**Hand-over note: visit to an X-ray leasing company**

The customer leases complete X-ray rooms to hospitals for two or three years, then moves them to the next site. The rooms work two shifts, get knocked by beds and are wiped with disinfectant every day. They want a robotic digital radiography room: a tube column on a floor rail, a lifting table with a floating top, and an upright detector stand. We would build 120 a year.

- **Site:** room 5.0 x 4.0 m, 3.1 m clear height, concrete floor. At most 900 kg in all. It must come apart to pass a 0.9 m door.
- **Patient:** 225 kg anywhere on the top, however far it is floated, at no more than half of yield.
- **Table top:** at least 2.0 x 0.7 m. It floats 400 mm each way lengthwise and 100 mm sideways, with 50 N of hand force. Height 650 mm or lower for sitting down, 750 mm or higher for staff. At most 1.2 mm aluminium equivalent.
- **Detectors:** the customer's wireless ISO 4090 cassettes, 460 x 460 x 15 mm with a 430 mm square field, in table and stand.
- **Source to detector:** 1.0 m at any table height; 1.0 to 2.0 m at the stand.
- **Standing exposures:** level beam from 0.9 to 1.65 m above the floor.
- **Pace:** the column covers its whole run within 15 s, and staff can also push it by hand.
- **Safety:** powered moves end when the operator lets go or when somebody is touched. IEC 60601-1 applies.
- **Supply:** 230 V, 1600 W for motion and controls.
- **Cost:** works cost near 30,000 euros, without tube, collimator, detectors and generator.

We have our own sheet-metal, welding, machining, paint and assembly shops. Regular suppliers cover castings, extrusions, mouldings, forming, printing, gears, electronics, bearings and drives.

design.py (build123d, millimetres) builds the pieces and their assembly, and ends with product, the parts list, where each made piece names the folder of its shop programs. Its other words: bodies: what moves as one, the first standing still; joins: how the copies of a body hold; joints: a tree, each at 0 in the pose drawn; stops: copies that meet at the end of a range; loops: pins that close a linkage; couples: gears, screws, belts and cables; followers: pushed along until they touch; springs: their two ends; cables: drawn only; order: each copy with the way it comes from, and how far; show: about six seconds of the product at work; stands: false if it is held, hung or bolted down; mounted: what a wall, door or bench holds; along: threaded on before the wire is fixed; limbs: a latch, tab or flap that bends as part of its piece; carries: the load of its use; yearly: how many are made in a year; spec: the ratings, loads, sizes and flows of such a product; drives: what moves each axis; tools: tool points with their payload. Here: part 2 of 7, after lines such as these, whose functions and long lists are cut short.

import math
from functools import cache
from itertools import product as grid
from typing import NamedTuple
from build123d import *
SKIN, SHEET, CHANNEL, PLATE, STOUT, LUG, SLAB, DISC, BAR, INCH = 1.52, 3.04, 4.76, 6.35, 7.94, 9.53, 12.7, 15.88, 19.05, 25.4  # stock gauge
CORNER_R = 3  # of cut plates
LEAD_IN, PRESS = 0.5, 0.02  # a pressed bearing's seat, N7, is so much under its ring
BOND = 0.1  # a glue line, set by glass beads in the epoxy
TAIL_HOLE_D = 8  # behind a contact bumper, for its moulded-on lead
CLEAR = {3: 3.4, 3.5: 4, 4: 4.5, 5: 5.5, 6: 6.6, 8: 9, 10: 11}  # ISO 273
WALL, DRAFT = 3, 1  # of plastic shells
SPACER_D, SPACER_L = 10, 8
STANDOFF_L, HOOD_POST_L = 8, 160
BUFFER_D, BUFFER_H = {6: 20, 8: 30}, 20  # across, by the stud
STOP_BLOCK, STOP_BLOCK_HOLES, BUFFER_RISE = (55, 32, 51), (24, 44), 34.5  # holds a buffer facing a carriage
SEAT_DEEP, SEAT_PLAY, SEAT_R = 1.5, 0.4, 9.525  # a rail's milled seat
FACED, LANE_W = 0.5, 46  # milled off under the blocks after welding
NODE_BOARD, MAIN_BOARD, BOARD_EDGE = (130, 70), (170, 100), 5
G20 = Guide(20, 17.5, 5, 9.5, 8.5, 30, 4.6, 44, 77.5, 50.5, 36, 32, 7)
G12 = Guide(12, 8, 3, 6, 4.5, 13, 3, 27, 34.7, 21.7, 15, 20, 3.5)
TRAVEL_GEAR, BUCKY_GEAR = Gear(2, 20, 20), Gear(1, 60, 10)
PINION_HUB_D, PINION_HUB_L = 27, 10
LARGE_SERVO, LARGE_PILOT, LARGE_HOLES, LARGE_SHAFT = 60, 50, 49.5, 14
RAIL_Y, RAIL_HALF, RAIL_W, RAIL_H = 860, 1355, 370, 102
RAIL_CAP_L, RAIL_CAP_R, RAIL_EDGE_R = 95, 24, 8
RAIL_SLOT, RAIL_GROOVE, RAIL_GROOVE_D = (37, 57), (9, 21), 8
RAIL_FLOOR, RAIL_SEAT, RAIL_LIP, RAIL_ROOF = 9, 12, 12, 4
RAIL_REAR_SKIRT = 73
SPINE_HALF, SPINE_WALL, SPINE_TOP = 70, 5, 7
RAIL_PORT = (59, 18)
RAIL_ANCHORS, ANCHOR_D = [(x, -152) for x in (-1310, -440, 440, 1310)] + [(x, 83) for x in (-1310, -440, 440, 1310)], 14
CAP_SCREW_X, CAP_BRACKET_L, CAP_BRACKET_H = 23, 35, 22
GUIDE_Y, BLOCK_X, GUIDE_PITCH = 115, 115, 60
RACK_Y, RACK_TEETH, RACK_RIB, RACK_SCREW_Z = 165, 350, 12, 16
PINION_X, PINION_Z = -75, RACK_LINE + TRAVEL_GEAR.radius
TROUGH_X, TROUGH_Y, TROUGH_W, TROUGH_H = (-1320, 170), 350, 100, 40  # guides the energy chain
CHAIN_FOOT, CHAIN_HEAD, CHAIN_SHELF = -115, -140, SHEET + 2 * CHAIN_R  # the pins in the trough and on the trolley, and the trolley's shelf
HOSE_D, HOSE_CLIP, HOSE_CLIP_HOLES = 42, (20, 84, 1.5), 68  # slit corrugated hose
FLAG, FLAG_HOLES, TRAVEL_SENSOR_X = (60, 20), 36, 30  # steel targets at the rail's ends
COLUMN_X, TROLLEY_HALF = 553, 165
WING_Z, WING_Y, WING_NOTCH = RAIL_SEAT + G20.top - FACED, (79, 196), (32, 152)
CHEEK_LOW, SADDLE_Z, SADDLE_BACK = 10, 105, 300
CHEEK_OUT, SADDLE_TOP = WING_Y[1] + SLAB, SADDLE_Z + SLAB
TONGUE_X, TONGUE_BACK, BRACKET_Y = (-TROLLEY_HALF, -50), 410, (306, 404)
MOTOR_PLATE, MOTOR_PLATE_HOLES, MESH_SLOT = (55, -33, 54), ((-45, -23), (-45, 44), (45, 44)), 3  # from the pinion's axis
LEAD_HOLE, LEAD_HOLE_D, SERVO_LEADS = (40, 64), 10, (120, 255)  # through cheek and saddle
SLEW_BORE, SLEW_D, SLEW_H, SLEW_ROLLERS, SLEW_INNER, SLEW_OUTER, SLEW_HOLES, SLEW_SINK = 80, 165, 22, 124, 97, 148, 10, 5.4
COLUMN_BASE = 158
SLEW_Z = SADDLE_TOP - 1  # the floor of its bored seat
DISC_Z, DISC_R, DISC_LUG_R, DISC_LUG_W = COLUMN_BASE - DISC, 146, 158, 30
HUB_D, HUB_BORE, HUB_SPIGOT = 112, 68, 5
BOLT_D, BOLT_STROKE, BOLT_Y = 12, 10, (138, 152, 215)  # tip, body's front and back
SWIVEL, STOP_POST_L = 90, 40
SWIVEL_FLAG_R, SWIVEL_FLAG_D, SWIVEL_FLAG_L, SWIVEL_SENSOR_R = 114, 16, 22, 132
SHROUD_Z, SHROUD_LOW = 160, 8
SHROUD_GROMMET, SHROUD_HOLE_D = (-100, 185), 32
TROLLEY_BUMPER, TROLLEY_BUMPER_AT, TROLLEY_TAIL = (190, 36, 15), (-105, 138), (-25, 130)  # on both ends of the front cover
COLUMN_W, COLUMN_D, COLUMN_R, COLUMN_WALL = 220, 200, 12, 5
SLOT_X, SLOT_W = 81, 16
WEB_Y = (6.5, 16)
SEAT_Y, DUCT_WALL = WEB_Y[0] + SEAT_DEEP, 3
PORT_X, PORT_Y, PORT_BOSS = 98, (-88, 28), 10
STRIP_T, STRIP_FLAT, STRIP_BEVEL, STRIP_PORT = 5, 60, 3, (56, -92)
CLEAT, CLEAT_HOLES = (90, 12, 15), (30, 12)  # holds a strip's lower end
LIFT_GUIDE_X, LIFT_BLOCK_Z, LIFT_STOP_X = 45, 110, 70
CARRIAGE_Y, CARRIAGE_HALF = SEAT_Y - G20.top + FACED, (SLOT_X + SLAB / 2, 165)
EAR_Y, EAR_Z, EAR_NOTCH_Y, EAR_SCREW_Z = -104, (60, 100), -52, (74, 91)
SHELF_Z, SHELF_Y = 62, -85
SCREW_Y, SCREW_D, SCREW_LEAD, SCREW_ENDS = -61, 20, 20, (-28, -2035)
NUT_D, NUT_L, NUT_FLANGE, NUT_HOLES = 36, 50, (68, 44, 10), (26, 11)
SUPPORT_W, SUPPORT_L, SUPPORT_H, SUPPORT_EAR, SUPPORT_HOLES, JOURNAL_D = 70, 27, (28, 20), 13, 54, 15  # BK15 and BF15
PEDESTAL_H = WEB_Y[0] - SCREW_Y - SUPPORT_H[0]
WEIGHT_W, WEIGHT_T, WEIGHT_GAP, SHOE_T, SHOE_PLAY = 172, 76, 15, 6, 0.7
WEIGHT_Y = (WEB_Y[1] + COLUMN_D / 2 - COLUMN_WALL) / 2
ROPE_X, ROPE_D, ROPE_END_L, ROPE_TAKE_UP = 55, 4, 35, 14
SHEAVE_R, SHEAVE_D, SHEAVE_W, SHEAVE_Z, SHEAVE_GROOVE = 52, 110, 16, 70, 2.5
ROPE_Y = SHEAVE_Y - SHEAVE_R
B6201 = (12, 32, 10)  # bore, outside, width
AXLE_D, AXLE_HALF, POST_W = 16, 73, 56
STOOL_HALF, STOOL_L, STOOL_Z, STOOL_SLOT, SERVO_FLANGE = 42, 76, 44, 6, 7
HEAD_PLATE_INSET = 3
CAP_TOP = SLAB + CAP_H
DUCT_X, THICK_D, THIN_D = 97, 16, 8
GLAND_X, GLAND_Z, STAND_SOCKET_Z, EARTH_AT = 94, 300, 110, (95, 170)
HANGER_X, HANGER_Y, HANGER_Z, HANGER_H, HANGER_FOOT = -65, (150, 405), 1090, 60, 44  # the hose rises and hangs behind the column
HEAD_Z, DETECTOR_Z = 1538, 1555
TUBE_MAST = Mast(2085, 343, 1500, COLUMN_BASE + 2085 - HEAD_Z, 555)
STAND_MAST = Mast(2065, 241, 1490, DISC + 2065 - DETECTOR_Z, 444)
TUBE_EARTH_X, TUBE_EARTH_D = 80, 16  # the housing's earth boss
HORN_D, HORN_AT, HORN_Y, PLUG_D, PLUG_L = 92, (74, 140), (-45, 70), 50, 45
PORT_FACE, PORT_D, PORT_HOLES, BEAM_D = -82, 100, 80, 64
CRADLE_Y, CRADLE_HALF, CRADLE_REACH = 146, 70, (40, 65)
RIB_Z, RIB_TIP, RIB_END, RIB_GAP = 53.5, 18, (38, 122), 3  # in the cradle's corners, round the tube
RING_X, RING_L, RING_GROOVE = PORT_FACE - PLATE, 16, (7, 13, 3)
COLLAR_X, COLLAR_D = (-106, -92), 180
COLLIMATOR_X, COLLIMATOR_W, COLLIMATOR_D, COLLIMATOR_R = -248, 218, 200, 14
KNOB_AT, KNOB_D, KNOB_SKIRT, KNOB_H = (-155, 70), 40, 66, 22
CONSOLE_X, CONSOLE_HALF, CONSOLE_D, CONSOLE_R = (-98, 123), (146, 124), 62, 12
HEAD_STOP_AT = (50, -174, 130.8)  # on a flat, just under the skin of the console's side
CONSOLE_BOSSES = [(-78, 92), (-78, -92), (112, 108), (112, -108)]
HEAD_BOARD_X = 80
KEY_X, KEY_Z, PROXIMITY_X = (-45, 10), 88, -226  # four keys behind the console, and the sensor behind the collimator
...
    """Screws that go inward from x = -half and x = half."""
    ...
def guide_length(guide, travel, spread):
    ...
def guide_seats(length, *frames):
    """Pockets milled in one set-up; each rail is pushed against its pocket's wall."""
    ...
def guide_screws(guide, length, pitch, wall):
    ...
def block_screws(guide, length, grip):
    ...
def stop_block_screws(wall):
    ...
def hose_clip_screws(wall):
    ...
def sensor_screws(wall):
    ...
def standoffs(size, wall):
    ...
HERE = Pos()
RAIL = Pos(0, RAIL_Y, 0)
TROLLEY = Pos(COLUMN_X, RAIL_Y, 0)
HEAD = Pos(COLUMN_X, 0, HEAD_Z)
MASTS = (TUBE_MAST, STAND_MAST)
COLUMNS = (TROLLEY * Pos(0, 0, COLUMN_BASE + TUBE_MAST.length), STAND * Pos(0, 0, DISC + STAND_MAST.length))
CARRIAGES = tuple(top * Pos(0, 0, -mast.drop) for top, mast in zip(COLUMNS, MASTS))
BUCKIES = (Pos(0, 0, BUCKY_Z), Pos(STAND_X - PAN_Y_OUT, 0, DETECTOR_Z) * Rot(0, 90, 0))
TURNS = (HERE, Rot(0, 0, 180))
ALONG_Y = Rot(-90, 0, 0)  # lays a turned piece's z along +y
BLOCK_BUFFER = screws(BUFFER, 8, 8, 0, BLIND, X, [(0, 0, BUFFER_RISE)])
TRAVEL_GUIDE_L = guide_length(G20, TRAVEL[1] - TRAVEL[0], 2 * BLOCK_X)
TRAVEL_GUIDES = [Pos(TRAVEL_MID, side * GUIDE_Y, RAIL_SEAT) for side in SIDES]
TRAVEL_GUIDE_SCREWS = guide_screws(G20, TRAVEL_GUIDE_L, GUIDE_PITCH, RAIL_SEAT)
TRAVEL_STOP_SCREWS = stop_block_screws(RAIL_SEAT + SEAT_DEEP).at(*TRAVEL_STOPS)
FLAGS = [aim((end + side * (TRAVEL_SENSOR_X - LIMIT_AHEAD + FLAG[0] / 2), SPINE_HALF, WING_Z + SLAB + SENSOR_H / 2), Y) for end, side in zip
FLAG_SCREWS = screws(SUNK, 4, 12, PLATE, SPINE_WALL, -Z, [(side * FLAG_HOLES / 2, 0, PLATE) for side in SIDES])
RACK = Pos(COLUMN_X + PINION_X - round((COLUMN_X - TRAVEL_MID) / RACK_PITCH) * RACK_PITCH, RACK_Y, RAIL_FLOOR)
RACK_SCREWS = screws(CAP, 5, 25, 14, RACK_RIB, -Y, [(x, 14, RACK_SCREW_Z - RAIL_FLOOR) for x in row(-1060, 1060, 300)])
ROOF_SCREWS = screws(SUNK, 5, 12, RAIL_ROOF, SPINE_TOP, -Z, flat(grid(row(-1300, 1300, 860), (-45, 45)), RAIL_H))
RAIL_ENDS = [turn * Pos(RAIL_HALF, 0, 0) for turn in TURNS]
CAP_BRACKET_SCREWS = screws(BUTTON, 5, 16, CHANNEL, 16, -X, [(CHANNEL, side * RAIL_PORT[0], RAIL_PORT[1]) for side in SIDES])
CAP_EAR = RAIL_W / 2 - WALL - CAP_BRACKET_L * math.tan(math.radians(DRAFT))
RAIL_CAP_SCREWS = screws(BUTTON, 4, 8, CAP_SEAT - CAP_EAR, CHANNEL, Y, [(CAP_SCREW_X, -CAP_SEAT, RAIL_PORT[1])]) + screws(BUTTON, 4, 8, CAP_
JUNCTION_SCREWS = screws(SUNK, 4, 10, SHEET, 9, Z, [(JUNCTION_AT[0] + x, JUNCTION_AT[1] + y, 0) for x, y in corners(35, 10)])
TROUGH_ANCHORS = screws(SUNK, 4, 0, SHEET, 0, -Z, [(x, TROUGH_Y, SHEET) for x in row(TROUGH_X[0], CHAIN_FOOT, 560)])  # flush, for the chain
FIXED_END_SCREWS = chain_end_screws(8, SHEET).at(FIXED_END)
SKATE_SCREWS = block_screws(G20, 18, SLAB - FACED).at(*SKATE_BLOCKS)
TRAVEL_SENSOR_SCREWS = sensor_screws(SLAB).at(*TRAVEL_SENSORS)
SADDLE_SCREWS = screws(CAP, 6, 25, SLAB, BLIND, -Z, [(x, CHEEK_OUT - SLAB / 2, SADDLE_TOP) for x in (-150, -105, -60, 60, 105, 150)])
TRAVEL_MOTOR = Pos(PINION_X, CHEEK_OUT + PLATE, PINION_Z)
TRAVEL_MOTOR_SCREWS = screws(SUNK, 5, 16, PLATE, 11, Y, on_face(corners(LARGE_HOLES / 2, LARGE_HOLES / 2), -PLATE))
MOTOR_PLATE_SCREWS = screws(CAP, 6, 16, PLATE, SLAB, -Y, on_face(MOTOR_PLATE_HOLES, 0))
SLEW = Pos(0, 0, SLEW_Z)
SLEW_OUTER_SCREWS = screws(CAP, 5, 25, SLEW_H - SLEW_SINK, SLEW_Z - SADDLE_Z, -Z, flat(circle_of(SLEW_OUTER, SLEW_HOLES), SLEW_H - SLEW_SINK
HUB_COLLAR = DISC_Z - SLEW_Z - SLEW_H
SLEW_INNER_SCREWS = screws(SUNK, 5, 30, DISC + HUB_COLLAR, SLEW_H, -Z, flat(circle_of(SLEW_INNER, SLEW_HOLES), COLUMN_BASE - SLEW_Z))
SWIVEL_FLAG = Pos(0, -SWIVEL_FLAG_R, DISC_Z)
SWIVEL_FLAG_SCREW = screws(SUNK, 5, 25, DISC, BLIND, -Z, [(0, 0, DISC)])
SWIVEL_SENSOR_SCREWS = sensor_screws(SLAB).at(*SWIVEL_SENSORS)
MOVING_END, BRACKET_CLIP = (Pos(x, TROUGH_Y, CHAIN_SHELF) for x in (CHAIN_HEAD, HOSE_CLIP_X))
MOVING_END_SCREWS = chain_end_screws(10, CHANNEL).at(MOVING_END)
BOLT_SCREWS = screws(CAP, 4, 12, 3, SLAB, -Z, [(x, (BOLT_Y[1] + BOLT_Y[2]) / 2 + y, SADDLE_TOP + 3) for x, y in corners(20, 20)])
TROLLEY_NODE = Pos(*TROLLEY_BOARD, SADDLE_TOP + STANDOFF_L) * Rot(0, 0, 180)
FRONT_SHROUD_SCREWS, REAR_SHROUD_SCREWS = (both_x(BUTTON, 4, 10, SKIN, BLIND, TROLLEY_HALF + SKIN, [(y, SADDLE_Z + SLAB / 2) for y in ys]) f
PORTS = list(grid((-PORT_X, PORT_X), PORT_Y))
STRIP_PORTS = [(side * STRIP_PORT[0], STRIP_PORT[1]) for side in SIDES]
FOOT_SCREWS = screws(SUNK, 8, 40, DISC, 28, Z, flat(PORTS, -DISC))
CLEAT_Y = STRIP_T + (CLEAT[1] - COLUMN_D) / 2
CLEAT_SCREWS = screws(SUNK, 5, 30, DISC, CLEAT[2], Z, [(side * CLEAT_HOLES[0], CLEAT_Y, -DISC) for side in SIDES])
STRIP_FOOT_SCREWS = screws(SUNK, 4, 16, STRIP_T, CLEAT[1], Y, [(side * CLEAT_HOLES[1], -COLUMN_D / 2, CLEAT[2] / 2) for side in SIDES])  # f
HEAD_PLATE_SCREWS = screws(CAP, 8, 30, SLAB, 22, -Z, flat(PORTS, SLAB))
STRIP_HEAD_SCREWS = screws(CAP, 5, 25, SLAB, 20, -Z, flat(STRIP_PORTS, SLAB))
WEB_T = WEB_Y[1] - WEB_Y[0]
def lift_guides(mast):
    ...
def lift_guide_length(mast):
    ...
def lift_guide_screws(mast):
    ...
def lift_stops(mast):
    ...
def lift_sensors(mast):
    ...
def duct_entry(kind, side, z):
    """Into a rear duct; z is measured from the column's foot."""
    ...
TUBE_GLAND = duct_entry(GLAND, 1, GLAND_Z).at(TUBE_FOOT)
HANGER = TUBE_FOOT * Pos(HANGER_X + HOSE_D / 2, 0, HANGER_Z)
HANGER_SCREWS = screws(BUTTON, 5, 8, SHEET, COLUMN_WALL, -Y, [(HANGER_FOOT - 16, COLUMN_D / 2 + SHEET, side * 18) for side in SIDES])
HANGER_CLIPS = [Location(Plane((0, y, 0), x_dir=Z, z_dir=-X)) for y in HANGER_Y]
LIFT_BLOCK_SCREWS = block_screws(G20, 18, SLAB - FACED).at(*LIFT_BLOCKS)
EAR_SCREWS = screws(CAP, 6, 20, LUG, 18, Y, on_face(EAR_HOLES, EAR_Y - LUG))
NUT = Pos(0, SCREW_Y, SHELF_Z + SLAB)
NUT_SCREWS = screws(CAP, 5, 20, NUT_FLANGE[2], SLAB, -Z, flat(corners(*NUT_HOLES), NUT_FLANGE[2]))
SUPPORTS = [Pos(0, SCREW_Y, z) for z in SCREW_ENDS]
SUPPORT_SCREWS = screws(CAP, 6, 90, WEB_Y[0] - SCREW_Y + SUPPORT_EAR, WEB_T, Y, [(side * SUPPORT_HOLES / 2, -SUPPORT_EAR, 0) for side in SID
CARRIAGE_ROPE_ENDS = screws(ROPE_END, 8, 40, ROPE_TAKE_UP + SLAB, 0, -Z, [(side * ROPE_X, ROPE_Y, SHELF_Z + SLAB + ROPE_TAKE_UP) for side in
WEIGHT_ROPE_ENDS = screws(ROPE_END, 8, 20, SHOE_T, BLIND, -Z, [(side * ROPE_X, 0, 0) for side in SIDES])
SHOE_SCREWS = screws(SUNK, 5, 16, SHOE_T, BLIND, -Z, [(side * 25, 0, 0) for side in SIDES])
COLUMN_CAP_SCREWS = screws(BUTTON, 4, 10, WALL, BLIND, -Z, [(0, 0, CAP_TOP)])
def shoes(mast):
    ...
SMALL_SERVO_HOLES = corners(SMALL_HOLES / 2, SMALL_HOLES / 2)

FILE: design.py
TILT_MOTOR = Pos(TILT_MOTOR_X, BULKHEAD_BACK, 0) * Rot(90, 0, 0)
TILT_MOTOR_SCREWS = screws(SUNK, 4, 20, SLAB, 9, -Z, flat(SMALL_SERVO_HOLES, SLAB))
TILT_PINION = Pos(TILT_MOTOR_X, WHEEL_Y - 1, 0) * ALONG_Y
NOSE_SCREWS = screws(BUTTON, 4, 35, BULKHEAD_Y - ARM_FRONT + SHEET, SLAB, Y, on_face(corners(82, 44), ARM_FRONT - SHEET))
LID_SCREWS = both_x(BUTTON, 3, 5, SKIN, SHEET, ARM_W / 2 + SKIN, [(y, ARM_H / 2 - 9) for y in (240, 470, 700)])
CRADLE_SCREWS = screws(CAP, 6, 20, PLATE, BLIND, Y, on_face(circle_of(SHAFT_HOLES, 6, 30), CRADLE_Y - PLATE))
TILT_STOP_ANGLE = TILT + 1 + 2 * math.degrees(math.asin(8.5 / 2 / TILT_STOP_R))
TILT_STOPS = screws(CAP, 5, 6, 0, SHEET, Y, on_face([polar(TILT_STOP_R, 90 + side * TILT_STOP_ANGLE) for side in SIDES], ARM_FRONT - SHEET))
TILT_DOG = screws(CAP, 5, 6, 0, PLATE, -Y, [(TILT_STOP_R, CRADLE_Y, 0)])
RING = Pos(RING_X, 0, 0) * Rot(0, -90, 0)
PORT_SCREWS = screws(CAP, 6, 25, PLATE + RING_L - 7, 12, X, on_side(circle_of(PORT_HOLES, 4, 45), RING_X - RING_L + 7))
COLLAR_SCREWS = Screws(GRUB, 6, 20, 20 + PORT_D / 2 - RING_GROOVE[2] - COLLAR_D / 2, (COLLAR_D - PORT_D) / 2 + 1, [aim((RING_X - sum(RING_GROOVE[:2]) / 2, *polar(PORT_D / 2 - RING_GROOVE[2] + 20, a)), Vector(0, *polar(1, a))) for a in (60, 180, 300)])
PLATE_FRONT = -CRADLE_Y - SHEET
CONSOLE_SCREWS = screws(BUTTON, 5, 10, SHEET, PLATE, Y, on_face(grid((-65, 25), (-58, 58)), PLATE_FRONT))
SHELL_SCREWS = screws(TAPPING, 3.5, 13, SHEET, 14, -Y, on_face(CONSOLE_BOSSES, -CRADLE_Y))
HEAD_NODE = Location(Plane((HEAD_BOARD_X, PLATE_FRONT - STANDOFF_L, 0), x_dir=-Z, z_dir=-Y))
HV_PLUGS = [aim((HORN_AT[0], HORN_Y[1], side * HORN_AT[1]), Y) for side in SIDES]
KNOBS = [aim((KNOB_AT[0], -COLLIMATOR_D / 2, side * KNOB_AT[1]), -Y) for side in SIDES]
HANDLE_KEYS = [aim((x, -CRADLE_Y, side * KEY_Z), Y) for x, side in grid(KEY_X, SIDES)]
FLIPS = (HERE, Rot(180, 0, 0))
CONSOLE_SIDE = Vector(CONSOLE_HALF[0] - CONSOLE_HALF[1], 0, CONSOLE_X[1] - CONSOLE_X[0]).normalized()  # the way that its slanting side faces
HEAD_STOP = aim(HEAD_STOP_AT, CONSOLE_SIDE)
CRADLE_RIBS = [flip * Pos(0, 0, side * RIB_Z) for flip, side in grid(FLIPS, SIDES)]
PROXIMITY = aim((PROXIMITY_X, COLLIMATOR_D / 2, 0), Y)
PROXIMITY_SCREWS = sensor_screws(8).at(PROXIMITY)
OUTRIGGER_CLIP = aim((OUTRIGGER_X + SHEET, OUTRIGGER_CLIP_Y, ARM_HOSE_Z), X)
LID_CLIP = Pos(0, ARM_HOSE_Y, ARM_H / 2 + SKIN) * Rot(0, 0, 90)
LID_CLIP_SCREWS = hose_clip_screws(0)._replace(grip=HOSE_CLIP[2] + SKIN).at(LID_CLIP)

# Table: a scissor arm lies along its x from the fixed pivot, its thickness from y = 0
INNER = Pos(PIVOT_X, 0, LOW_PIVOT_Z) * Rot(0, -SCISSOR_ANGLE, 0)
OUTER = Pos(PIVOT_X, 0, HIGH_PIVOT_Z) * Rot(0, SCISSOR_ANGLE, 0)


def point(frame, *at):
    return (frame * Pos(*at)).position


def layers(y, thickness):
    """Places of a front and a rear plate whose inner faces lie at y."""
    return [Pos(0, -y - thickness, 0), Pos(0, y, 0)]


def outward(frame, x, y):
    """Places on both sides of the table, their z pointing away from its middle."""
    return [frame * aim((x, side * y, 0), Y * side) for side in SIDES]


def scissor_angle(top):
    return math.degrees(math.asin((HIGH_PIVOT_Z - LOW_PIVOT_Z + top - TOP_Z) / ARM_L))


def actuator_length(top):
    x, z = polar(ROD_PIN_R, scissor_angle(top))
    return math.dist((PIVOT_X + x, LOW_PIVOT_Z + z), ACTUATOR_FOOT)


def bushes(frame, x, y):
    return [place * flip for place in outward(frame, x, y) for flip in (Rot(180, 0, 0), Pos(0, 0, ARM_T))]


PIVOTS = [place * Rot(180, 0, 0) for frame, x, y in ((INNER, 0, OUTER_ARM_Y), (INNER, ARM_L / 2, OUTER_ARM_Y), (OUTER, 0, TRACK_Y[0])) for place in outward(frame, x, y)]
BUSHES = bushes(INNER, 0, INNER_ARM_Y) + bushes(INNER, ARM_L / 2, INNER_ARM_Y) + bushes(OUTER, 0, OUTER_ARM_Y)
ROD_PIN, FOOT_PIN = point(INNER, ROD_PIN_R, 0, 0), Vector(ACTUATOR_FOOT[0], 0, ACTUATOR_FOOT[1])
ACTUATOR_WAY, ACTUATOR_SHUT = (ROD_PIN - FOOT_PIN).normalized(), actuator_length(LIFT_RANGE[0])
ACTUATOR_RANGE = [actuator_length(top) - actuator_length(TOP_Z) for top in LIFT_RANGE]
ACTUATOR = Location(Plane(FOOT_PIN, x_dir=ACTUATOR_WAY.cross(Y), z_dir=ACTUATOR_WAY))
BASE_TRACKS = [aim((0, TRACK_Y[1], BASE_TRACK_Z), -Y), aim((0, -TRACK_Y[1], BASE_TRACK_Z), Y)]
TOP_TRACKS = [turn * aim((0, TRACK_Y[1], TOP_TRACK_Z), -Y) * half for turn, half in grid(TURNS, TURNS)]
TRACK_SCREWS = screws(BUTTON, 6, 10, SHEET, TRACK_WALL, -Z, [(side * x, TRACK_SCREW_Y, DECK_Z) for side, x in grid(SIDES, (60, 250))])
BEAMS = [turn * Pos(BEAM_X, 0, 0) for turn in TURNS]
BEAM_SCREWS = screws(CAP, 6, 10, SHEET, BEAM_WALL, Z, [(-12, y, DECK_Z - SHEET) for y in (-295, -100, 100, 295)])
HOLD_DOWN_SCREWS = screws(CAP, 6, 16, BEAM_WALL + SHEET, TRACK_WALL, -Z, [(HOLD_DOWN_X, side * TRACK_SCREW_Y, DECK_Z + BEAM_WALL) for side in SIDES])
BEAM_ENDS = [Location(Plane((0, side * BEAM_HALF, DECK_Z + BEAM_H / 2), x_dir=X * -side, z_dir=Y * side)) for side in SIDES]
BEAM_CAP_SCREWS = screws(BUTTON, 4, 10, 0, BEAM_WALL, -Y, [(-15, BEAM_H / 2, -9)])  # its tip pins the cap
TABLE_STOP = BEAMS[0] * BEAM_ENDS[0] * Pos(0, STOP_RISE, BEAM_CAP[2])
CROSS_GUIDE = Pos(0, 0, BEAM_TOP) * Rot(0, 0, 90)
CROSS_GUIDE_L = guide_length(G20, 2 * CROSS_TRAVEL, 2 * CROSS_BLOCK_Y)
CROSS_GUIDE_SCREWS = guide_screws(G20, CROSS_GUIDE_L, GUIDE_PITCH, BEAM_WALL)
CROSS_STOP_X = -(BEAM_W + CROSS_STOP_W) / 2
CROSS_BUFFERS = screws(BUFFER, 8, 8, 0, BAR, Y, [(CROSS_STOP_X, -BAR / 2, CROSS_BUFFER_Z)]) + screws(BUFFER, 8, 8, 0, BAR, -Y, [(CROSS_STOP_X, BAR / 2, CROSS_BUFFER_Z)])
CROSS_DOGS = layers(BAR / 2 + BUFFER_H + CROSS_TRAVEL, SLAB)
CROSS_BLOCKS = [CROSS_GUIDE * Pos(side * CROSS_BLOCK_Y, 0, 0) for side in SIDES]
CROSS_BAR_SCREWS = block_screws(G20, 25, BAR)._replace(kind=SUNK).at(*CROSS_BLOCKS, CROSS_GUIDE)
TOP_ROLLERS = [aim((x, -side * LONG_BAR_Y, ROLLER_Z), Y * -side) for side in SIDES for x in ROLLER_X]
MAGNETS, GLIDES = ([Pos(side * x, LONG_BAR_Y, ROLLER_Z) for side in SIDES] for x in (MAGNET_X, GLIDE_X))
GLIDE_SCREWS = screws(CAP, 5, 40, INCH, GLIDE_T, Y, [(side * GLIDE_L / 4, -INCH, 0) for side in SIDES])
MAGNET_SCREWS = screws(CAP, 5, 35, INCH, 11, Y, [(side * MAGNET_HOLES / 2, -INCH, 0) for side in SIDES])
TOP_STOP_X = [roller - end - side * (ROLLER_D + TOP_STOP[0]) / 2 for roller, end, side in zip((max(ROLLER_X), min(ROLLER_X)), LONG_TRAVEL, SIDES)]
TOP_STOPS = [Pos(x, side * (SIDE_RAIL_Y + STRIP_Y) / 2, ROLLER_Z) for side in SIDES for x in TOP_STOP_X]
GROOVE = (ROLLER_Z - ROLLER_D / 2 - ROLLER_PLAY - SKIN - BOND, ROLLER_Z + ROLLER_D / 2 + SKIN + BOND)  # milled; the upper track lies on the rollers
RACES = [Pos(0, 0, z) for z in (GROOVE[0] + BOND, GROOVE[1] - BOND - SKIN)]
TOP_STOP_SCREWS = screws(SUNK, 5, 45, GROOVE[1] - TOP_Z + TOP_H, BLIND, Z, [(0, 0, TOP_Z - TOP_H - ROLLER_Z)])
TRIM_SCREWS = screws(SUNK, 5, 20, PLATE, 18, -X, [(TOP_L / 2, side * TOP_PORT[0], z) for side in SIDES for z in TOP_PORT[1]])
BUCKY_GUIDES = [Pos(0, side * BUCKY_GUIDE_Y, DECK_Z) for side in SIDES]
BUCKY_GUIDE_L = guide_length(G12, 2 * BUCKY_TRAVEL, 2 * BUCKY_BLOCK_X)
BUCKY_GUIDE_SCREWS = guide_screws(G12, BUCKY_GUIDE_L, 150, SHEET)
BUCKY_BUFFER = screws(BUFFER, 6, 8, 0, BLIND, X, [(BUCKY_TRAVEL + PAN_HALF + BUFFER_H - BEAM_X, 0, BUCKY_BUFFER_Z)])
BUCKY_BLOCKS = [Pos(x, y, -G12.top) for x, y in corners(BUCKY_BLOCK_X, BUCKY_GUIDE_Y)]
BUCKY_BLOCK_SCREWS = block_screws(G12, 6, SHEET)._replace(kind=BUTTON)
BUCKY_RACK = Pos(0, BUCKY_RACK_Y + BUCKY_GEAR.width / 2, 0) * Rot(180, 0, 0)
BUCKY_RACK_SCREWS = screws(BUTTON, 4, 8, SHEET, 5.5, Z, [(x, BUCKY_GEAR.width / 2, -SHEET) for x in (-230, 0, 230)])
BUCKY_MOTOR = Pos(0, BUCKY_MOUNT_Y - CHANNEL, BUCKY_PINION_Z) * ALONG_Y
BUCKY_MOTOR_SCREWS = screws(SUNK, 4, 12, CHANNEL, 9, -Z, flat(SMALL_SERVO_HOLES, CHANNEL))
BUCKY_PINION = Pos(0, BUCKY_RACK_Y + BUCKY_GEAR.width / 2, BUCKY_PINION_Z) * Rot(90, 0, 0) * Rot(0, 0, -90)
GUARDS = [Pos(0, BUCKY_RACK_Y + side * ((BUCKY_GEAR.width + GUARD[1]) / 2 + 0.8), DECK_Z) for side in SIDES]
GUARD_SCREWS = screws(SUNK, 3, 14, GUARD[2], SHEET, -Z, [(side * 55, 0, GUARD[2]) for side in SIDES])
PLINTH_SCREWS = both_x(BUTTON, 4, 8, SKIN, CHANNEL, PLINTH_HALF[0], [(-20, z) for z in (40, 315)]).at(*TURNS)
PLINTH_BACK_SCREWS = screws(BUTTON, 4, 8, SKIN, SKIN, -Y, on_face(grid((-556, 556), (40, 250)), PLINTH_HALF[1]))  # below the lowered deck
PLINTH_NUTS = [place * down(2 * SKIN) for place in PLINTH_BACK_SCREWS.places]
COVER_SCREWS, BAND_SCREWS = (both_x(BUTTON, 5, 10, SKIN, CLINCH_L, COVER_HALF[0], [(y, z) for y in (-275, -30)]) for z in (335, 405))
COVER_STANDOFFS = [place * Pos(0, 0, -SKIN - CLINCH_L) for place in (COVER_SCREWS + BAND_SCREWS).at(*TURNS).places]
PEDALS = [(a + b) / 2 for a, b in zip(PEDAL_SPLITS, PEDAL_SPLITS[1:])]
PEDAL_SWITCHES = [Location(Plane((x + SHEET / 2, *SWITCH_AT), x_dir=Y, z_dir=X)) for x in PEDAL_SPLITS[:-1]]
SWITCH_SCREWS = screws(CAP, 3, 16, SWITCH_BODY[2], SHEET, -Z, [(side * SWITCH_HOLES[0] / 2, side * SWITCH_HOLES[1] / 2, SWITCH_BODY[2]) for side in SIDES])
SPRING_SEATS = screws(CAP, 5, 6, 0, PLATE, -Z, [(x, PEDAL_SPRING_Y, PLATE) for x in PEDALS])
PANEL_SCREWS = screws(BUTTON, 5, 16, SHEET + SPACER_L, PLATE, -Z, flat([(PANEL_AREA[0] + 8, -8), (-200, -8), (PANEL_AREA[1] - 10, -140), (PANEL_AREA[1] - 10, 95)], PANEL_Z))
DEVICES = (SUPPLY_48, SUPPLY_24, CONTACTOR, DRIVER, RESISTOR, INLET, BATTERY)
TOROID_SCREW = screws(CAP, 6, 100, TOROID_H + SHEET, 5.2, -Z, [(*TOROID_AT, PANEL_Z + TOROID_H)])
FLOOR_GLANDS = screws(GLAND, 20, 5, 0, PLATE, -Z, flat(FLOOR_DUCT.values(), PLATE))
HOOD_STANDOFFS = screws(STANDOFF, 5, 6, 0, PLATE, -Z, flat(HOOD_POSTS, PLATE))
HOOD_SCREWS = screws(BUTTON, 5, 8, SKIN, 0, -Z, flat(HOOD_POSTS, HOOD_Z + SKIN))
MAIN = Pos(*MAIN_BOARD_AT, PANEL_Z + STANDOFF_L)
SERVICE_STOP = Pos(*SERVICE_STOP_AT, PANEL_Z + SERVICE_STOP_H)
SERVICE_SCREWS = screws(BUTTON, 3, 5, SKIN, SHEET, -Z, [(SERVICE_STOP_AT[0] + side * SERVICE_HAT[1], SERVICE_STOP_AT[1], PANEL_Z + SKIN) for side in SIDES])


def pinion_screw(gear, shaft):
    """In the hub, opposite the key."""
    return screws(GRUB, 4, 6, 6 + shaft / 2 - PINION_HUB_D / 2, (PINION_HUB_D - shaft) / 2 + 1, -X, [(shaft / 2 + 6, 0, gear.width + PINION_HUB_L / 2)])


# Bucky
SLIDES = [Pos(side * (PAN_HALF - SHEET), 0, SLIDE_Z) * Rot(0, 90 - 90 * side, 0) for side in SIDES]
SLIDE_SCREWS = screws(BUTTON, 4, 8, SLIDE_SHEET, 0, X, [(-SLIDE_SHEET, y, 0) for y in SLIDE_Y])  # their heads lie inside the slide
TRAY_SCREWS = screws(BUTTON, 4, 8, SLIDE_SHEET + SLIDE_ROOM - SLIDE_T, 0, -X, [(SLIDE_SHEET - SLIDE_T, y, 0) for y in SLIDE_RUNNER_Y])
PAN_NUTS, TRAY_NUTS = ([place * down(s.grip + SHEET) for place in s.at(*SLIDES).places] for s in (SLIDE_SCREWS, TRAY_SCREWS))
BACK_STOP_SCREWS = screws(BUTTON, 4, 8, SKIN, SHEET, -Z, [(side * 70, CASSETTE[1] / 2 + 16, TRAY_Z + SKIN) for side in SIDES])
FENCES = [Pos(side * ((CASSETTE[0] + FENCE[0]) / 2 + CASSETTE_PLAY), 0, TRAY_Z) for side in SIDES]
FENCE_SCREWS = screws(TAPPING, 3.5, 9.5, SHEET, FENCE[2], Z, [(0, side * 60, -SHEET) for side in SIDES])
JAWS = [Pos(side * JAW_X, -(CASSETTE[1] + JAW[1]) / 2 - CASSETTE_PLAY, TRAY_Z) for side in SIDES]
JAW_SCREWS = screws(TAPPING, 3.5, 9.5, SHEET, JAW[2], Z, [(side * 12, 0, -SHEET) for side in SIDES])
PLUNGER = aim((0, JAW[1] / 2, PLUNGER_Z - TRAY_Z), Y)
PAN_LID_SCREWS = both_x(BUTTON, 3, 5, SKIN, SHEET, PAN_HALF + SKIN, [(y, PAN_H - 8) for y in (-280, 210)])

RUNNERS = [Pos(0, 0, GRID_Z + LID_Z) * Rot(0, 180, 0), HERE]
CHAMBER_SCREWS = screws(BUTTON, 4, 16, SKIN + RUNNER_T, CHAMBER_T, -Z, flat(corners(CHAMBER_W / 2 - 8, 236), LID_Z + SKIN))
GRID_GRIP_SCREWS = screws(TAPPING, 3.5, 9.5, SKIN, 10, -Z, [(x + side * -15, LID_FRONT + 8, GRID_Z + SKIN) for x, side in zip(GRID_GRIP, SIDES)])


def pull_screws(centres):
    return screws(BUTTON, 4, 16, 2 * SHEET, 12, -Y, [(side * centres / 2, FRONT_Y + 2 * SHEET, PULL_Z) for side in SIDES])


# Stand
FOOT_COVER_SCREWS = screws(BUTTON, 5, 40, FOOT_H - DISC, DISC, -Z, [(side * 60, 120, FOOT_H) for side in SIDES])
BOX_BASE_SCREWS = screws(BUTTON, 4, 8, SHEET, COLUMN_WALL, -Y, on_face(grid((-70, 70), (BOX_Z[0] + 40, BOX_Z[1] - 40)), COLUMN_D / 2 + SHEET))
BOX_LID_SCREWS = screws(BUTTON, 3, 5, SKIN, SHEET, Z, [(side * 70, COLUMN_D / 2 + 18, BOX_Z[0]) for side in SIDES]) + screws(BUTTON, 3, 5, SKIN, SHEET, -Z, [(side * 70, COLUMN_D / 2 + 18, BOX_Z[1]) for side in SIDES])
BOX_CABLES, BOX_CABLE_D = [(-DUCT_X, 1370), (DUCT_X, 1150), (DUCT_X, 1370)], 11
STAND_NODE = Location(Plane((20, COLUMN_D / 2 + SHEET + STANDOFF_L, 1260), x_dir=X, z_dir=Y))
STAND_STOP = aim((-BOX_W / 2, (COLUMN_D + BOX_D) / 2, BOX_STOP_Z), -X)
STAND_BUTTONS = [aim((-BOX_W / 2, (COLUMN_D + BOX_D) / 2, z), -X) for z in BOX_BUTTON_Z]
STAND_SOCKET, STAND_GLAND = duct_entry(BUS_SOCKET, 1, STAND_SOCKET_Z), duct_entry(GLAND, -1, STAND_SOCKET_Z)
STAND_BUCKY = CARRIAGES[1].inverse() * BUCKIES[1]
BACK_SCREWS = screws(SUNK, 6, 25, STOUT + CHANNEL, 0, Y, on_face(corners(138, 80), PAN_Y_OUT))
PAN_SCREWS = screws(BUTTON, 4, 10, SHEET, STOUT, -Z, flat(grid((-225, 225), (-240, 210)), SHEET))
POST_SCREWS = screws(BUTTON, 5, 20, STOUT, BLIND, Z, flat(corners(*SHELL_POSTS), -STOUT))
BUMPER_PLACE = Pos(SHELL_HALF[0], 0, -CHANNEL) * Rot(0, 90 - FORM_DRAFT, 0) * Pos(-BUMPER[0] / 2 - 5, 0, 0)
GRIPS = [Location(Plane((0, side * GRIP_Y, -STOUT), x_dir=X, z_dir=Y)) for side in SIDES]
GRIP_SCREWS = screws(SUNK, 6, 20, STOUT, 14, -Z, flat(grid(GRIP_FEET, (-GRIP_Y, GRIP_Y)), 0))
SOCKET_PLACE = Pos(SOCKET_X, LOOP_Y[2], -STOUT - SOCKET[2] / 2)
SOCKET_SCREWS = screws(SUNK, 6, 20, STOUT, BLIND, -Z, flat(grid(SOCKET_HOLES, (-22, 22)), SOCKET[2] / 2 + STOUT))
LOOP_SCREW = screws(GRUB, 6, 12, 12 + LOOP_D / 2 - SOCKET[1] / 2, (SOCKET[1] - LOOP_D) / 2 + 1, -Y, [(-58, LOOP_D / 2 + 12, 0)])  # takes up the play
LOOP_BOLT = screws(CAP, 6, 55, (SOCKET[1] + LOOP_D) / 2, (SOCKET[1] - LOOP_D) / 2, -Y, [(32, SOCKET[1] / 2, 0)])  # carries a pull
LOOP_FOOT = DETECTOR_Z - SOCKET_X + SOCKET[0] / 2 - SOCKET_DEEP
LOOP = Location(Plane((point(BUCKIES[1] * SOCKET_PLACE, 0, 0, 0).X, 0, 0), x_dir=Y, z_dir=X))

# Earth studs, on faces masked from the paint: the body, the frame of the piece, the stud's place in it (z outward, the lug along x) and the wall under it
EARTHS = {
    "floor plate": ("frame", HERE, Pos(150, 90, PLATE), PLATE),
    "top track": ("deck", HERE, Location(Plane((-120, TRACK_Y[1], TOP_TRACK_Z), x_dir=-X, z_dir=Y)), TRACK_WALL),
    "rail base": ("frame", RAIL, Pos(-1330, 176, RAIL_FLOOR) * Rot(0, 0, 90), RAIL_FLOOR),
    "saddle": ("trolley", TROLLEY, Pos(40, 285, SADDLE_TOP) * Rot(0, 0, -90), SLAB),
    **{name: (body, top, Location(Plane((EARTH_AT[0], COLUMN_D / 2, EARTH_AT[1] - mast.length), x_dir=Z, z_dir=Y)), COLUMN_WALL + 3)
       for name, body, top, mast in zip(("tube column", "stand column"), ("column", "frame"), COLUMNS, MASTS)},
    "arm": ("tube carriage", HEAD, Location(Plane((-72, BULKHEAD_BACK, -10), x_dir=Z, z_dir=Y)), SLAB),
    "cradle": ("head", HEAD, Location(Plane((52, CRADLE_Y - PLATE, -22), x_dir=Z, z_dir=-Y)), PLATE),
    "tube housing": ("head", HEAD, Location(Plane((TUBE_EARTH_X, 0, 0), x_dir=Y, z_dir=X)), 8),
    "handle": ("head", HEAD, Location(Plane((62, -CRADLE_Y, -20), x_dir=Z, z_dir=Y)), SHEET),
}


def earth_screw(name):
    _, _, place, wall = EARTHS[name]
    grip = 2 * EARTH_WASHER_T + EARTH_LUG_T
    return screws(CAP, 5, 8, grip, wall, -Z, [(0, 0, grip)]).at(place)


# ================================================================ floor rail and trolley
def rail_base_section():
    half, seat = RAIL_W / 2, G20.width / 2 + 6
    with BuildSketch() as section:
        add(span(-half, half, 0, RAIL_FLOOR))
        add(span(-half, RAIL_LIP - half, 0, RAIL_SLOT[0], 1))  # front lip
        add(span(-half, RAIL_GROOVE_D - half, *RAIL_GROOVE), mode=CUT)
        for side in SIDES:  # seats of the guides
            add(span(side * GUIDE_Y - seat, side * GUIDE_Y + seat, 0, RAIL_SEAT + SEAT_DEEP))
        add(span(RACK_Y - RACK_RIB, RACK_Y, 0, RACK_SCREW_Z + 7))
        add(span(-SPINE_HALF, SPINE_HALF, 0, RAIL_H - RAIL_ROOF, 3))
        inside, step = SPINE_HALF - SPINE_WALL, 2 * RAIL_PORT[0] - SPINE_HALF + SPINE_WALL
        add(outline(*mirrored((step, RAIL_FLOOR, 2), (step, RAIL_PORT[1] + 6, 3), (inside, RAIL_PORT[1] + 6, 2), (inside, RAIL_H - RAIL_ROOF - SPINE_TOP, 4))), mode=CUT)
        with Locations(*((side * RAIL_PORT[0], RAIL_PORT[1]) for side in SIDES)):
            Circle(4.2 / 2, mode=CUT)  # M5 ports
    return section.sketch


@cache
def make_rail_base():
    with BuildPart() as base:
        with BuildSketch(Plane.YZ):
            add(rail_base_section())
        extrude(amount=RAIL_HALF, both=True)
        bore(ANCHOR_D, RAIL_FLOOR, Z, *flat(RAIL_ANCHORS, 0))
        guide_seats(TRAVEL_GUIDE_L, *TRAVEL_GUIDES)
        tapped(TRAVEL_GUIDE_SCREWS.at(*TRAVEL_GUIDES), TRAVEL_STOP_SCREWS, FLAG_SCREWS.at(*FLAGS), RACK_SCREWS.at(RACK), ROOF_SCREWS, CAP_BRACKET_SCREWS.at(*RAIL_ENDS), earth_screw("rail base"))
    return base.part


def rail_cover_section():
    half, under, inner = RAIL_W / 2, RAIL_H - RAIL_ROOF, RAIL_EDGE_R - RAIL_ROOF
    return outline((-half, RAIL_SLOT[1], 1), (RAIL_ROOF - half, RAIL_SLOT[1], 1), (RAIL_ROOF - half, under, inner), (half - RAIL_ROOF, under, inner),
                   (half - RAIL_ROOF, RAIL_REAR_SKIRT, 1), (half, RAIL_REAR_SKIRT, 1), (half, RAIL_H, RAIL_EDGE_R), (-half, RAIL_H, RAIL_EDGE_R))


@cache
def make_rail_cover():
    with BuildPart() as cover:
        with BuildSketch(Plane.YZ):
            add(rail_cover_section())
        extrude(amount=RAIL_HALF, both=True)
        clearance(ROOF_SCREWS)
    return cover.part


def rail_cap_form(inset):
    """The end cap's outside, or with an inset its hollow."""
    length = RAIL_CAP_L - inset
    with BuildPart() as form:
        for x in (0, length):
            lean = inset + x * math.tan(math.radians(DRAFT))
            half, high, low = RAIL_W / 2 - lean, RAIL_H - lean, lean
            with BuildSketch(across(x)):
                add(span(-half, half, low, high))
        loft(ruled=True)
        fillet(form.edges().filter_by(lambda e: abs(e.tangent_at(0.5).Z) > 0.99).group_by(Axis.X)[-1], RAIL_CAP_R - inset)
        fillet(form.edges().filter_by(lambda e: e.bounding_box().min.Z > RAIL_H / 2 and e.center().X > 1), RAIL_EDGE_R - inset)
        if inset:
            fillet(form.edges().filter_by(lambda e: e.bounding_box().max.Z < RAIL_H / 4 and e.center().X > 1), 1)
    return form.part


@cache
def make_rail_cap():
    with BuildPart() as cap:
        add(rail_cap_form(0))
        add(rail_cap_form(WALL), mode=CUT)
        clearance(RAIL_CAP_SCREWS)
    return cap.part


@cache
def make_cap_bracket():
    with BuildPart() as bracket:
        with BuildSketch(level(RAIL_PORT[1] - CAP_BRACKET_H / 2)):
            add(folded([(CAP_BRACKET_L, CAP_EAR), (0, CAP_EAR), (0, -CAP_EAR), (CAP_BRACKET_L, -CAP_EAR)], CHANNEL))
        extrude(amount=CAP_BRACKET_H)
        clearance(CAP_BRACKET_SCREWS)
        tapped(RAIL_CAP_SCREWS)
    return bracket.part


@cache
def make_trough():
    front, back = TROUGH_Y - TROUGH_W / 2, TROUGH_Y + TROUGH_W / 2
    with BuildPart() as trough:
        with BuildSketch(across(TROUGH_X[0])):
            add(folded([(front, TROUGH_H), (front, 0), (back, 0), (back, TROUGH_H)], SHEET))
        extrude(amount=TROUGH_X[1] - TROUGH_X[0])
        clearance(JUNCTION_SCREWS, TROUGH_ANCHORS)
        tapped(FIXED_END_SCREWS)
    return trough.part


@cache
def make_stop_block():
    with BuildPart() as stop:
        with BuildSketch(), Locations((STOP_BLOCK[0] / 2, 0)):
            Rectangle(*STOP_BLOCK[:2])
        extrude(amount=STOP_BLOCK[2])
        clearance(stop_block_screws(0))
        tapped(BLOCK_BUFFER)
    return stop.part


@cache
def make_limit_flag():
    with BuildPart() as flag:
        with BuildSketch():
            RectangleRounded(*FLAG, CORNER_R)
        extrude(amount=PLATE)
        clearance(FLAG_SCREWS)
    return flag.part


@cache
def make_wing():
    left, right = PINION_X - WING_NOTCH[0], PINION_X + WING_NOTCH[0]
    with BuildPart() as wing:
        with BuildSketch(level(WING_Z)):
            add(outline((-TROLLEY_HALF, WING_Y[0], CORNER_R), (TROLLEY_HALF, WING_Y[0], CORNER_R), (TROLLEY_HALF, WING_Y[1]), (right, WING_Y[1]), (right, WING_NOTCH[1], 8),
                        (left, WING_NOTCH[1], 8), (left, WING_Y[1]), (-TROLLEY_HALF, WING_Y[1])))
        extrude(amount=SLAB)
        block((-TROLLEY_HALF, TROLLEY_HALF), (GUIDE_Y - LANE_W / 2, GUIDE_Y + LANE_W / 2), (WING_Z, WING_Z + FACED), CUT)
        clearance(SKATE_SCREWS)
        tapped(TRAVEL_SENSOR_SCREWS)
    return wing.part


@cache
def make_cheek():
    with BuildPart() as cheek:
        with BuildSketch(upright(CHEEK_OUT)):
            add(outline((-TROLLEY_HALF, CHEEK_LOW, CORNER_R), (TROLLEY_HALF, CHEEK_LOW, CORNER_R), (TROLLEY_HALF, SADDLE_Z), (-TROLLEY_HALF, SADDLE_Z)))
            with Locations((PINION_X, PINION_Z)):
                Circle(LARGE_PILOT / 2, mode=CUT)  # passes the pinion
        extrude(amount=SLAB)
        bore(LEAD_HOLE_D, SLAB, -Y, (LEAD_HOLE[0], CHEEK_OUT, LEAD_HOLE[1]))
        tapped(SADDLE_SCREWS, MOTOR_PLATE_SCREWS.at(TRAVEL_MOTOR))
    return cheek.part


@cache
def make_travel_motor_plate():
    """Goes on from behind with servo and pinion, and slides in its slots to set the mesh."""
    half, low, high = MOTOR_PLATE
    with BuildPart() as plate:
        with BuildSketch(upright(0)):
            add(span(-half, half, low, high, CORNER_R))
            Circle(LARGE_PILOT / 2 + 0.15, mode=CUT)
            with Locations(*MOTOR_PLATE_HOLES):
                SlotCenterToCenter(MESH_SLOT, CLEAR[6], 90, mode=CUT)
        extrude(amount=PLATE)
        clearance(TRAVEL_MOTOR_SCREWS)
    return plate.part


@cache
def make_saddle():
    with BuildPart() as saddle:
        with BuildSketch(level(SADDLE_Z)):
            add(outline((-TROLLEY_HALF, -CHEEK_OUT, CORNER_R), (TROLLEY_HALF, -CHEEK_OUT, CORNER_R), (TROLLEY_HALF, SADDLE_BACK, CORNER_R), (TONGUE_X[1], SADDLE_BACK),
                        (TONGUE_X[1], TONGUE_BACK, CORNER_R), (TONGUE_X[0], TONGUE_BACK, CORNER_R)))
            Circle(SLEW_ROLLERS / 2 + 5, mode=CUT)  # frees the inner ring
            with Locations(*PORTS, *((side * CLEAT_HOLES[0], CLEAT_Y) for side in SIDES)):
                Circle(9, mode=CUT)  # ways in for the column's screws
            with Locations(SERVO_LEADS):
                Circle(14, mode=CUT)
        extrude(amount=SLAB)
        bore(SLEW_D + 0.05, SLAB, Z, (0, 0, SLEW_Z))
        clearance(SADDLE_SCREWS.at(*TURNS))
        tapped(SLEW_OUTER_SCREWS.at(SLEW), BOLT_SCREWS, SWIVEL_SENSOR_SCREWS, standoffs(NODE_BOARD, SLAB).at(TROLLEY_NODE), FRONT_SHROUD_SCREWS, REAR_SHROUD_SCREWS, earth_screw("saddle"))
    return saddle.part


@cache
def make_stop_post():
    high = COLUMN_BASE - SADDLE_TOP - 1
    with BuildPart() as post:
        with BuildSketch(across(-SLAB / 2)):
            add(outline((0, 0), (STOP_POST_L, 0), (STOP_POST_L, high, 15), (0, high)))
        extrude(amount=SLAB)
    return post.part


@cache
def make_hose_bracket():
    """Its shelf carries the energy chain's end and the hose's clip."""
    (left, right), (front, back) = TONGUE_X, BRACKET_Y
    with BuildPart() as bracket:
        with BuildSketch(across(left + 5)):
            add(folded([(back, SADDLE_TOP), (back, CHAIN_SHELF), (front, CHAIN_SHELF)], CHANNEL))
        extrude(amount=right - left - 10)
        tapped(hose_clip_screws(CHANNEL).at(BRACKET_CLIP), MOVING_END_SCREWS)
    return bracket.part


@cache
def make_swivel_flag():
    """Stands at one of three sensors when the column is at a notch."""
    with BuildPart() as flag:
        boss(SWIVEL_FLAG_D, SWIVEL_FLAG_L, -Z, (0, 0, 0))
        tapped(SWIVEL_FLAG_SCREW)
    return flag.part


@cache
def make_swivel_hub():
    """Stands the disc on the inner ring, and centres both."""
    spigot, hole = SLEW_BORE / 2 - 0.02, HUB_BORE / 2
    low, high = SLEW_H - HUB_SPIGOT, SLEW_H + HUB_COLLAR + HUB_SPIGOT
    with BuildPart() as hub:
        turned((hole, low), (spigot - LEAD_IN, low), (spigot, low + LEAD_IN), (spigot, SLEW_H), (HUB_D / 2, SLEW_H), (HUB_D / 2, SLEW_H + HUB_COLLAR),
               (spigot, SLEW_H + HUB_COLLAR), (spigot, high - LEAD_IN), (spigot - LEAD_IN, high), (hole, high))
        bore(CLEAR[5], HUB_COLLAR, Z, *flat(circle_of(SLEW_INNER, SLEW_HOLES), SLEW_H))
    return hub.part


@cache
def make_detent_disc():
    with BuildPart() as disc:
        with BuildSketch(level(DISC_Z)):
            Circle(DISC_R)
            add(span(-DISC_LUG_W / 2, DISC_LUG_W / 2, -DISC_LUG_R, 0, CORNER_R))  # meets the stop posts
            with PolarLocations(DISC_R, 3, 90 - SWIVEL, 3 * SWIVEL):
                RectangleRounded(2 * (DISC_R - BOLT_Y[0]) + 2, BOLT_D + 0.3, 1, mode=CUT)
            Circle(SLEW_BORE / 2, mode=CUT)
        extrude(amount=DISC)
        clearance(SLEW_INNER_SCREWS.at(SLEW), FOOT_SCREWS.at(Pos(0, 0, COLUMN_BASE)), CLEAT_SCREWS.at(Pos(0, 0, COLUMN_BASE)), SWIVEL_FLAG_SCREW.at(SWIVEL_FLAG))
    return disc.part


def trolley_cover(end, skirt_to):
    """Half of the trolley's cover, from the column to y = end."""
    side, half, top = math.copysign(1, end), TROLLEY_HALF + SKIN, SHROUD_Z + SKIN
    ys = sorted((side * SEAM, end - side * setback(SKIN)))
    with BuildPart() as cover:
        with BuildSketch(upright(ys[1])):
            add(folded([(half, SADDLE_Z - 1), (half, top), (-half, top), (-half, SADDLE_Z - 1)], SKIN))
        extrude(amount=ys[1] - ys[0])
        with BuildSketch(Plane.YZ):
            add(folded([(end, skirt_to), (end, top), (side * SEAM, top)][::int(side)], SKIN))
        extrude(amount=half - setback(SKIN) - SKIN, both=True)
        bore(2 * DISC_R + 4, SKIN, Z, (0, 0, SHROUD_Z))
    return cover.part


@cache
def make_front_trolley_cover():
    with BuildPart() as cover:
        add(trolley_cover(-CHEEK_OUT - setback(SKIN), SHROUD_LOW))
        for side in SIDES:
            bore(TAIL_HOLE_D, SKIN, X * side, (side * TROLLEY_HALF, *TROLLEY_TAIL))
        clearance(FRONT_SHROUD_SCREWS)
    return cover.part


@cache
def make_rear_trolley_cover():
    with BuildPart() as cover:
        add(trolley_cover(SADDLE_BACK + setback(SKIN), SADDLE_TOP + 1))
        bore(SHROUD_HOLE_D, SKIN, Z, (*SHROUD_GROMMET, SHROUD_Z))
        clearance(REAR_SHROUD_SCREWS)
    return cover.part


# ================================================================ columns
def column_section():
    x, y, lip = COLUMN_W / 2 - COLUMN_WALL, COLUMN_D / 2 - COLUMN_WALL, SLOT_X + SLOT_W / 2
    inner, boss_x = COLUMN_R - COLUMN_WALL, PORT_X - PORT_BOSS
    with BuildSketch() as section:
        RectangleRounded(COLUMN_W, COLUMN_D, COLUMN_R)
        add(outline(*mirrored((lip, -COLUMN_D / 2), (lip, PORT_Y[0] + 9, 3), (x, PORT_Y[0] + 9, 2), (x, WEB_Y[0], 2))), mode=CUT)  # carriage chamber
        add(span(-boss_x, boss_x, WEB_Y[1], y, 1), mode=CUT)  # weight chamber
        for side in SIDES:  # cable ducts
            add(outline(*((side * u, v, r) for u, v, r in ((boss_x + DUCT_WALL, PORT_Y[1] + PORT_BOSS, 2), (x, PORT_Y[1] + PORT_BOSS, 2), (x, y, inner), (boss_x + DUCT_WALL, y, 1)))), mode=CUT)
        with Locations(*PORTS):
            Circle(6.8 / 2, mode=CUT)  # M8 ports
    return section.sketch


def column(mast):
    with BuildPart() as tube:
        with BuildSketch():
            add(column_section())
        extrude(amount=-mast.length)
        guide_seats(lift_guide_length(mast), *lift_guides(mast))
        tapped(HEAD_PLATE_SCREWS, FOOT_SCREWS.at(Pos(0, 0, -mast.length)), lift_guide_screws(mast).at(*lift_guides(mast)), stop_block_screws(WEB_T).at(*lift_stops(mast)),
               sensor_screws(WEB_T).at(*lift_sensors(mast)), SUPPORT_SCREWS.at(*SUPPORTS))
    return tube.part


@cache
def make_tube_column():
    with BuildPart() as tube:
        add(column(TUBE_MAST))
        tapped(TUBE_GLAND, HANGER_SCREWS.at(HANGER), earth_screw("tube column"))
    return tube.part


@cache
def make_stand_column():
    floor = Pos(0, 0, -DISC - STAND_MAST.length)
    with BuildPart() as tube:
        add(column(STAND_MAST))
        tapped(BOX_BASE_SCREWS.at(floor), STAND_SOCKET.at(floor), STAND_GLAND.at(floor), earth_screw("stand column"))
        bore(BOX_CABLE_D, 2 * COLUMN_WALL, -Y, *(point(floor, *at) for at in on_face(BOX_CABLES, COLUMN_D / 2)))
        bore(4.5, COLUMN_WALL, -Y, *(point(floor * place, 0, 0, -SHEET) for place in standoffs(NODE_BOARD, SHEET).at(STAND_NODE).places))  # room for the standoffs' studs
    return tube.part


def strip_section():
    edge, front = SLOT_X - SLOT_W / 2, -COLUMN_D / 2
    with BuildSketch() as section:
        add(outline(*mirrored((STRIP_FLAT, front, 20), (edge, front + STRIP_BEVEL, 1), (edge, front + STRIP_BEVEL + STRIP_T - 1, 1), (STRIP_FLAT, front + STRIP_T))))
        with Locations(*STRIP_PORTS):
            Circle(5.5)
            Circle(4.2 / 2, mode=CUT)  # M5 ports
    return section.sketch


def face_strip(mast):
    with BuildPart() as strip:
        with BuildSketch():
            add(strip_section())
        extrude(amount=-mast.length)
        tapped(STRIP_HEAD_SCREWS)
        clearance(STRIP_FOOT_SCREWS.at(Pos(0, 0, -mast.length)))
    return strip.part


@cache
def make_tube_strip():
    return face_strip(TUBE_MAST)


@cache
def make_stand_strip():
    return face_strip(STAND_MAST)


@cache
def make_strip_cleat():
    with BuildPart() as cleat:
        with BuildSketch(), Locations((0, CLEAT_Y)):
            Rectangle(*CLEAT[:2])
        extrude(amount=CLEAT[2])
        tapped(CLEAT_SCREWS, STRIP_FOOT_SCREWS)
    return cleat.part


@cache
def make_hose_hanger():
    with BuildPart() as hanger:
        with BuildSketch():
            add(folded([(0, HANGER_Y[1] + HOSE_CLIP[1] / 2 + 4), (0, COLUMN_D / 2), (HANGER_FOOT, COLUMN_D / 2)], SHEET))
        extrude(amount=HANGER_H / 2, both=True)
        clearance(HANGER_SCREWS)
        tapped(hose_clip_screws(SHEET).at(*HANGER_CLIPS))
    return hanger.part


@cache
def make_carriage_plate():
    with BuildPart() as plate:
        with BuildSketch(upright(CARRIAGE_Y)):
            RectangleRounded(2 * CARRIAGE_HALF[0], 2 * CARRIAGE_HALF[1], CORNER_R)
            RectangleRounded(110, 100, 15, mode=CUT)  # lightening
        extrude(amount=SLAB)
        for side in SIDES:
            block((side * LIFT_GUIDE_X - LANE_W / 2, side * LIFT_GUIDE_X + LANE_W / 2), (CARRIAGE_Y - FACED, CARRIAGE_Y), (-CARRIAGE_HALF[1], CARRIAGE_HALF[1]), CUT)
        bore(CLEAR[6], SLAB, -Y, *((0, CARRIAGE_Y, side * LIFT_BLOCK_Z) for side in SIDES))  # holds it on the mill
        clearance(LIFT_BLOCK_SCREWS)
    return plate.part


@cache
def make_carriage_ear():
    """Reaches through a slot of the column; the cables pass between its prongs."""
    back = CARRIAGE_Y - SLAB
    half = [(back, EAR_Z[1]), (EAR_Y, EAR_Z[1]), (EAR_Y, EAR_Z[0]), (EAR_NOTCH_Y, EAR_Z[0], 8)]
    with BuildPart() as ear:
        with BuildSketch(across(-SLAB / 2)):
            add(outline(*half, *((y, -z, *r) for y, z, *r in half[::-1])))
        extrude(amount=SLAB)
        tapped(EAR_SCREWS)
    return ear.part


@cache
def make_nut_shelf():
    half, back, slot = SLOT_X - SLAB / 2, CARRIAGE_Y - SLAB, NUT_D / 2 + 0.25
    with BuildPart() as shelf:
        with BuildSketch(level(SHELF_Z)):
            add(outline(*mirrored((half, back), (half, SHELF_Y), (slot, SHELF_Y, 2), (slot, SCREW_Y + slot, slot))))
        extrude(amount=SLAB)
        tapped(NUT_SCREWS.at(NUT))
        clearance(CARRIAGE_ROPE_ENDS)
    return shelf.part


@cache
def make_pedestal():
    with BuildPart() as pedestal:
        with BuildSketch(upright(SUPPORT_H[0] + PEDESTAL_H)):
            Rectangle(SUPPORT_W, 25)
        extrude(amount=PEDESTAL_H)
        clearance(SUPPORT_SCREWS)
    return pedestal.part


def counterweight(mast):
    with BuildPart() as weight:
        with BuildSketch(level(-SHOE_T)):
            Rectangle(WEIGHT_W, WEIGHT_T)
        extrude(amount=-mast.weight)
        tapped(WEIGHT_ROPE_ENDS, SHOE_SCREWS.at(*shoes(mast)))
    return weight.part


@cache
def make_tube_counterweight():
    return counterweight(TUBE_MAST)


@cache
def make_stand_counterweight():
    return counterweight(STAND_MAST)

@cache
def make_weight_shoe():
    with BuildPart() as shoe:
        with BuildSketch():
            RectangleRounded(2 * (PORT_X - PORT_BOSS - SHOE_PLAY), 2 * (WEIGHT_Y - WEB_Y[1] - SHOE_PLAY), 2)
        extrude(amount=-SHOE_T)
        clearance(WEIGHT_ROPE_ENDS, SHOE_SCREWS)
    return shoe.part


@cache
def make_head_plate():
    half = COLUMN_W / 2 - HEAD_PLATE_INSET
    with BuildPart() as plate:
        with BuildSketch():
            RectangleRounded(2 * half, COLUMN_D - 2 * HEAD_PLATE_INSET, COLUMN_R - HEAD_PLATE_INSET)
            for side, (y0, y1) in grid(SIDES, ((-40, 0), (44, 82))):  # the cables cross here
                add(span(side * (DUCT_X - 9), side * (half + 9), y0, y1, 6), mode=CUT)
            with Locations(*grid((-ROPE_X, ROPE_X), (ROPE_Y, WEIGHT_Y)), (0, SCREW_Y)):
                Circle(9, mode=CUT)  # a rope's swaged end passes
        extrude(amount=SLAB)
        clearance(HEAD_PLATE_SCREWS, STRIP_HEAD_SCREWS)
    return plate.part


@cache
def make_axle_post():
    """Carries the sheaves' axle, and on its top the cap."""
    top = CAP_TOP - WALL
    with BuildPart() as post:
        with BuildSketch(across(-LUG / 2)):
            add(outline(*mirrored((POST_W / 2, SLAB), (POST_W / 2, SHEAVE_Z, 40), (10, top))))
        extrude(amount=LUG)
        bore(CLEAR[6], LUG, X, (-LUG / 2, 0, SHEAVE_Z))
        tapped(COLUMN_CAP_SCREWS)
    return post.part


@cache
def make_motor_stool():
    low = SLAB - STOOL_Z
    with BuildPart() as stool:
        with BuildSketch(Plane.XZ):
            add(folded([(STOOL_HALF, low), (STOOL_HALF, 0), (-STOOL_HALF, 0), (-STOOL_HALF, low)], SHEET))
        extrude(amount=STOOL_L / 2, both=True)
        with BuildSketch():  # the servo slides to take the belt and to tighten it
            SlotCenterToCenter(STOOL_SLOT, LARGE_PILOT + 1, 90)
            with Locations(*corners(LARGE_HOLES / 2, LARGE_HOLES / 2)):
                SlotCenterToCenter(STOOL_SLOT, CLEAR[5], 90)
        extrude(amount=-SHEET, mode=CUT)
    return stool.part


@cache
def make_sheave():
    rim, seat, half, shoulder = SHEAVE_D / 2, (B6201[1] - PRESS) / 2, SHEAVE_W / 2, -B6201[2] / 2
    floor = SHEAVE_R - ROPE_D / 2
    with BuildPart() as sheave:
        turned((seat - 2.5, -half), (rim - LEAD_IN, -half), (rim, LEAD_IN - half), (rim, -SHEAVE_GROOVE), (floor, -SHEAVE_GROOVE, SHEAVE_GROOVE), (floor, SHEAVE_GROOVE, SHEAVE_GROOVE),
               (rim, SHEAVE_GROOVE), (rim, half - LEAD_IN), (rim - LEAD_IN, half), (seat + LEAD_IN, half), (seat, half - LEAD_IN), (seat, shoulder), (seat - 2.5, shoulder))
    return sheave.part
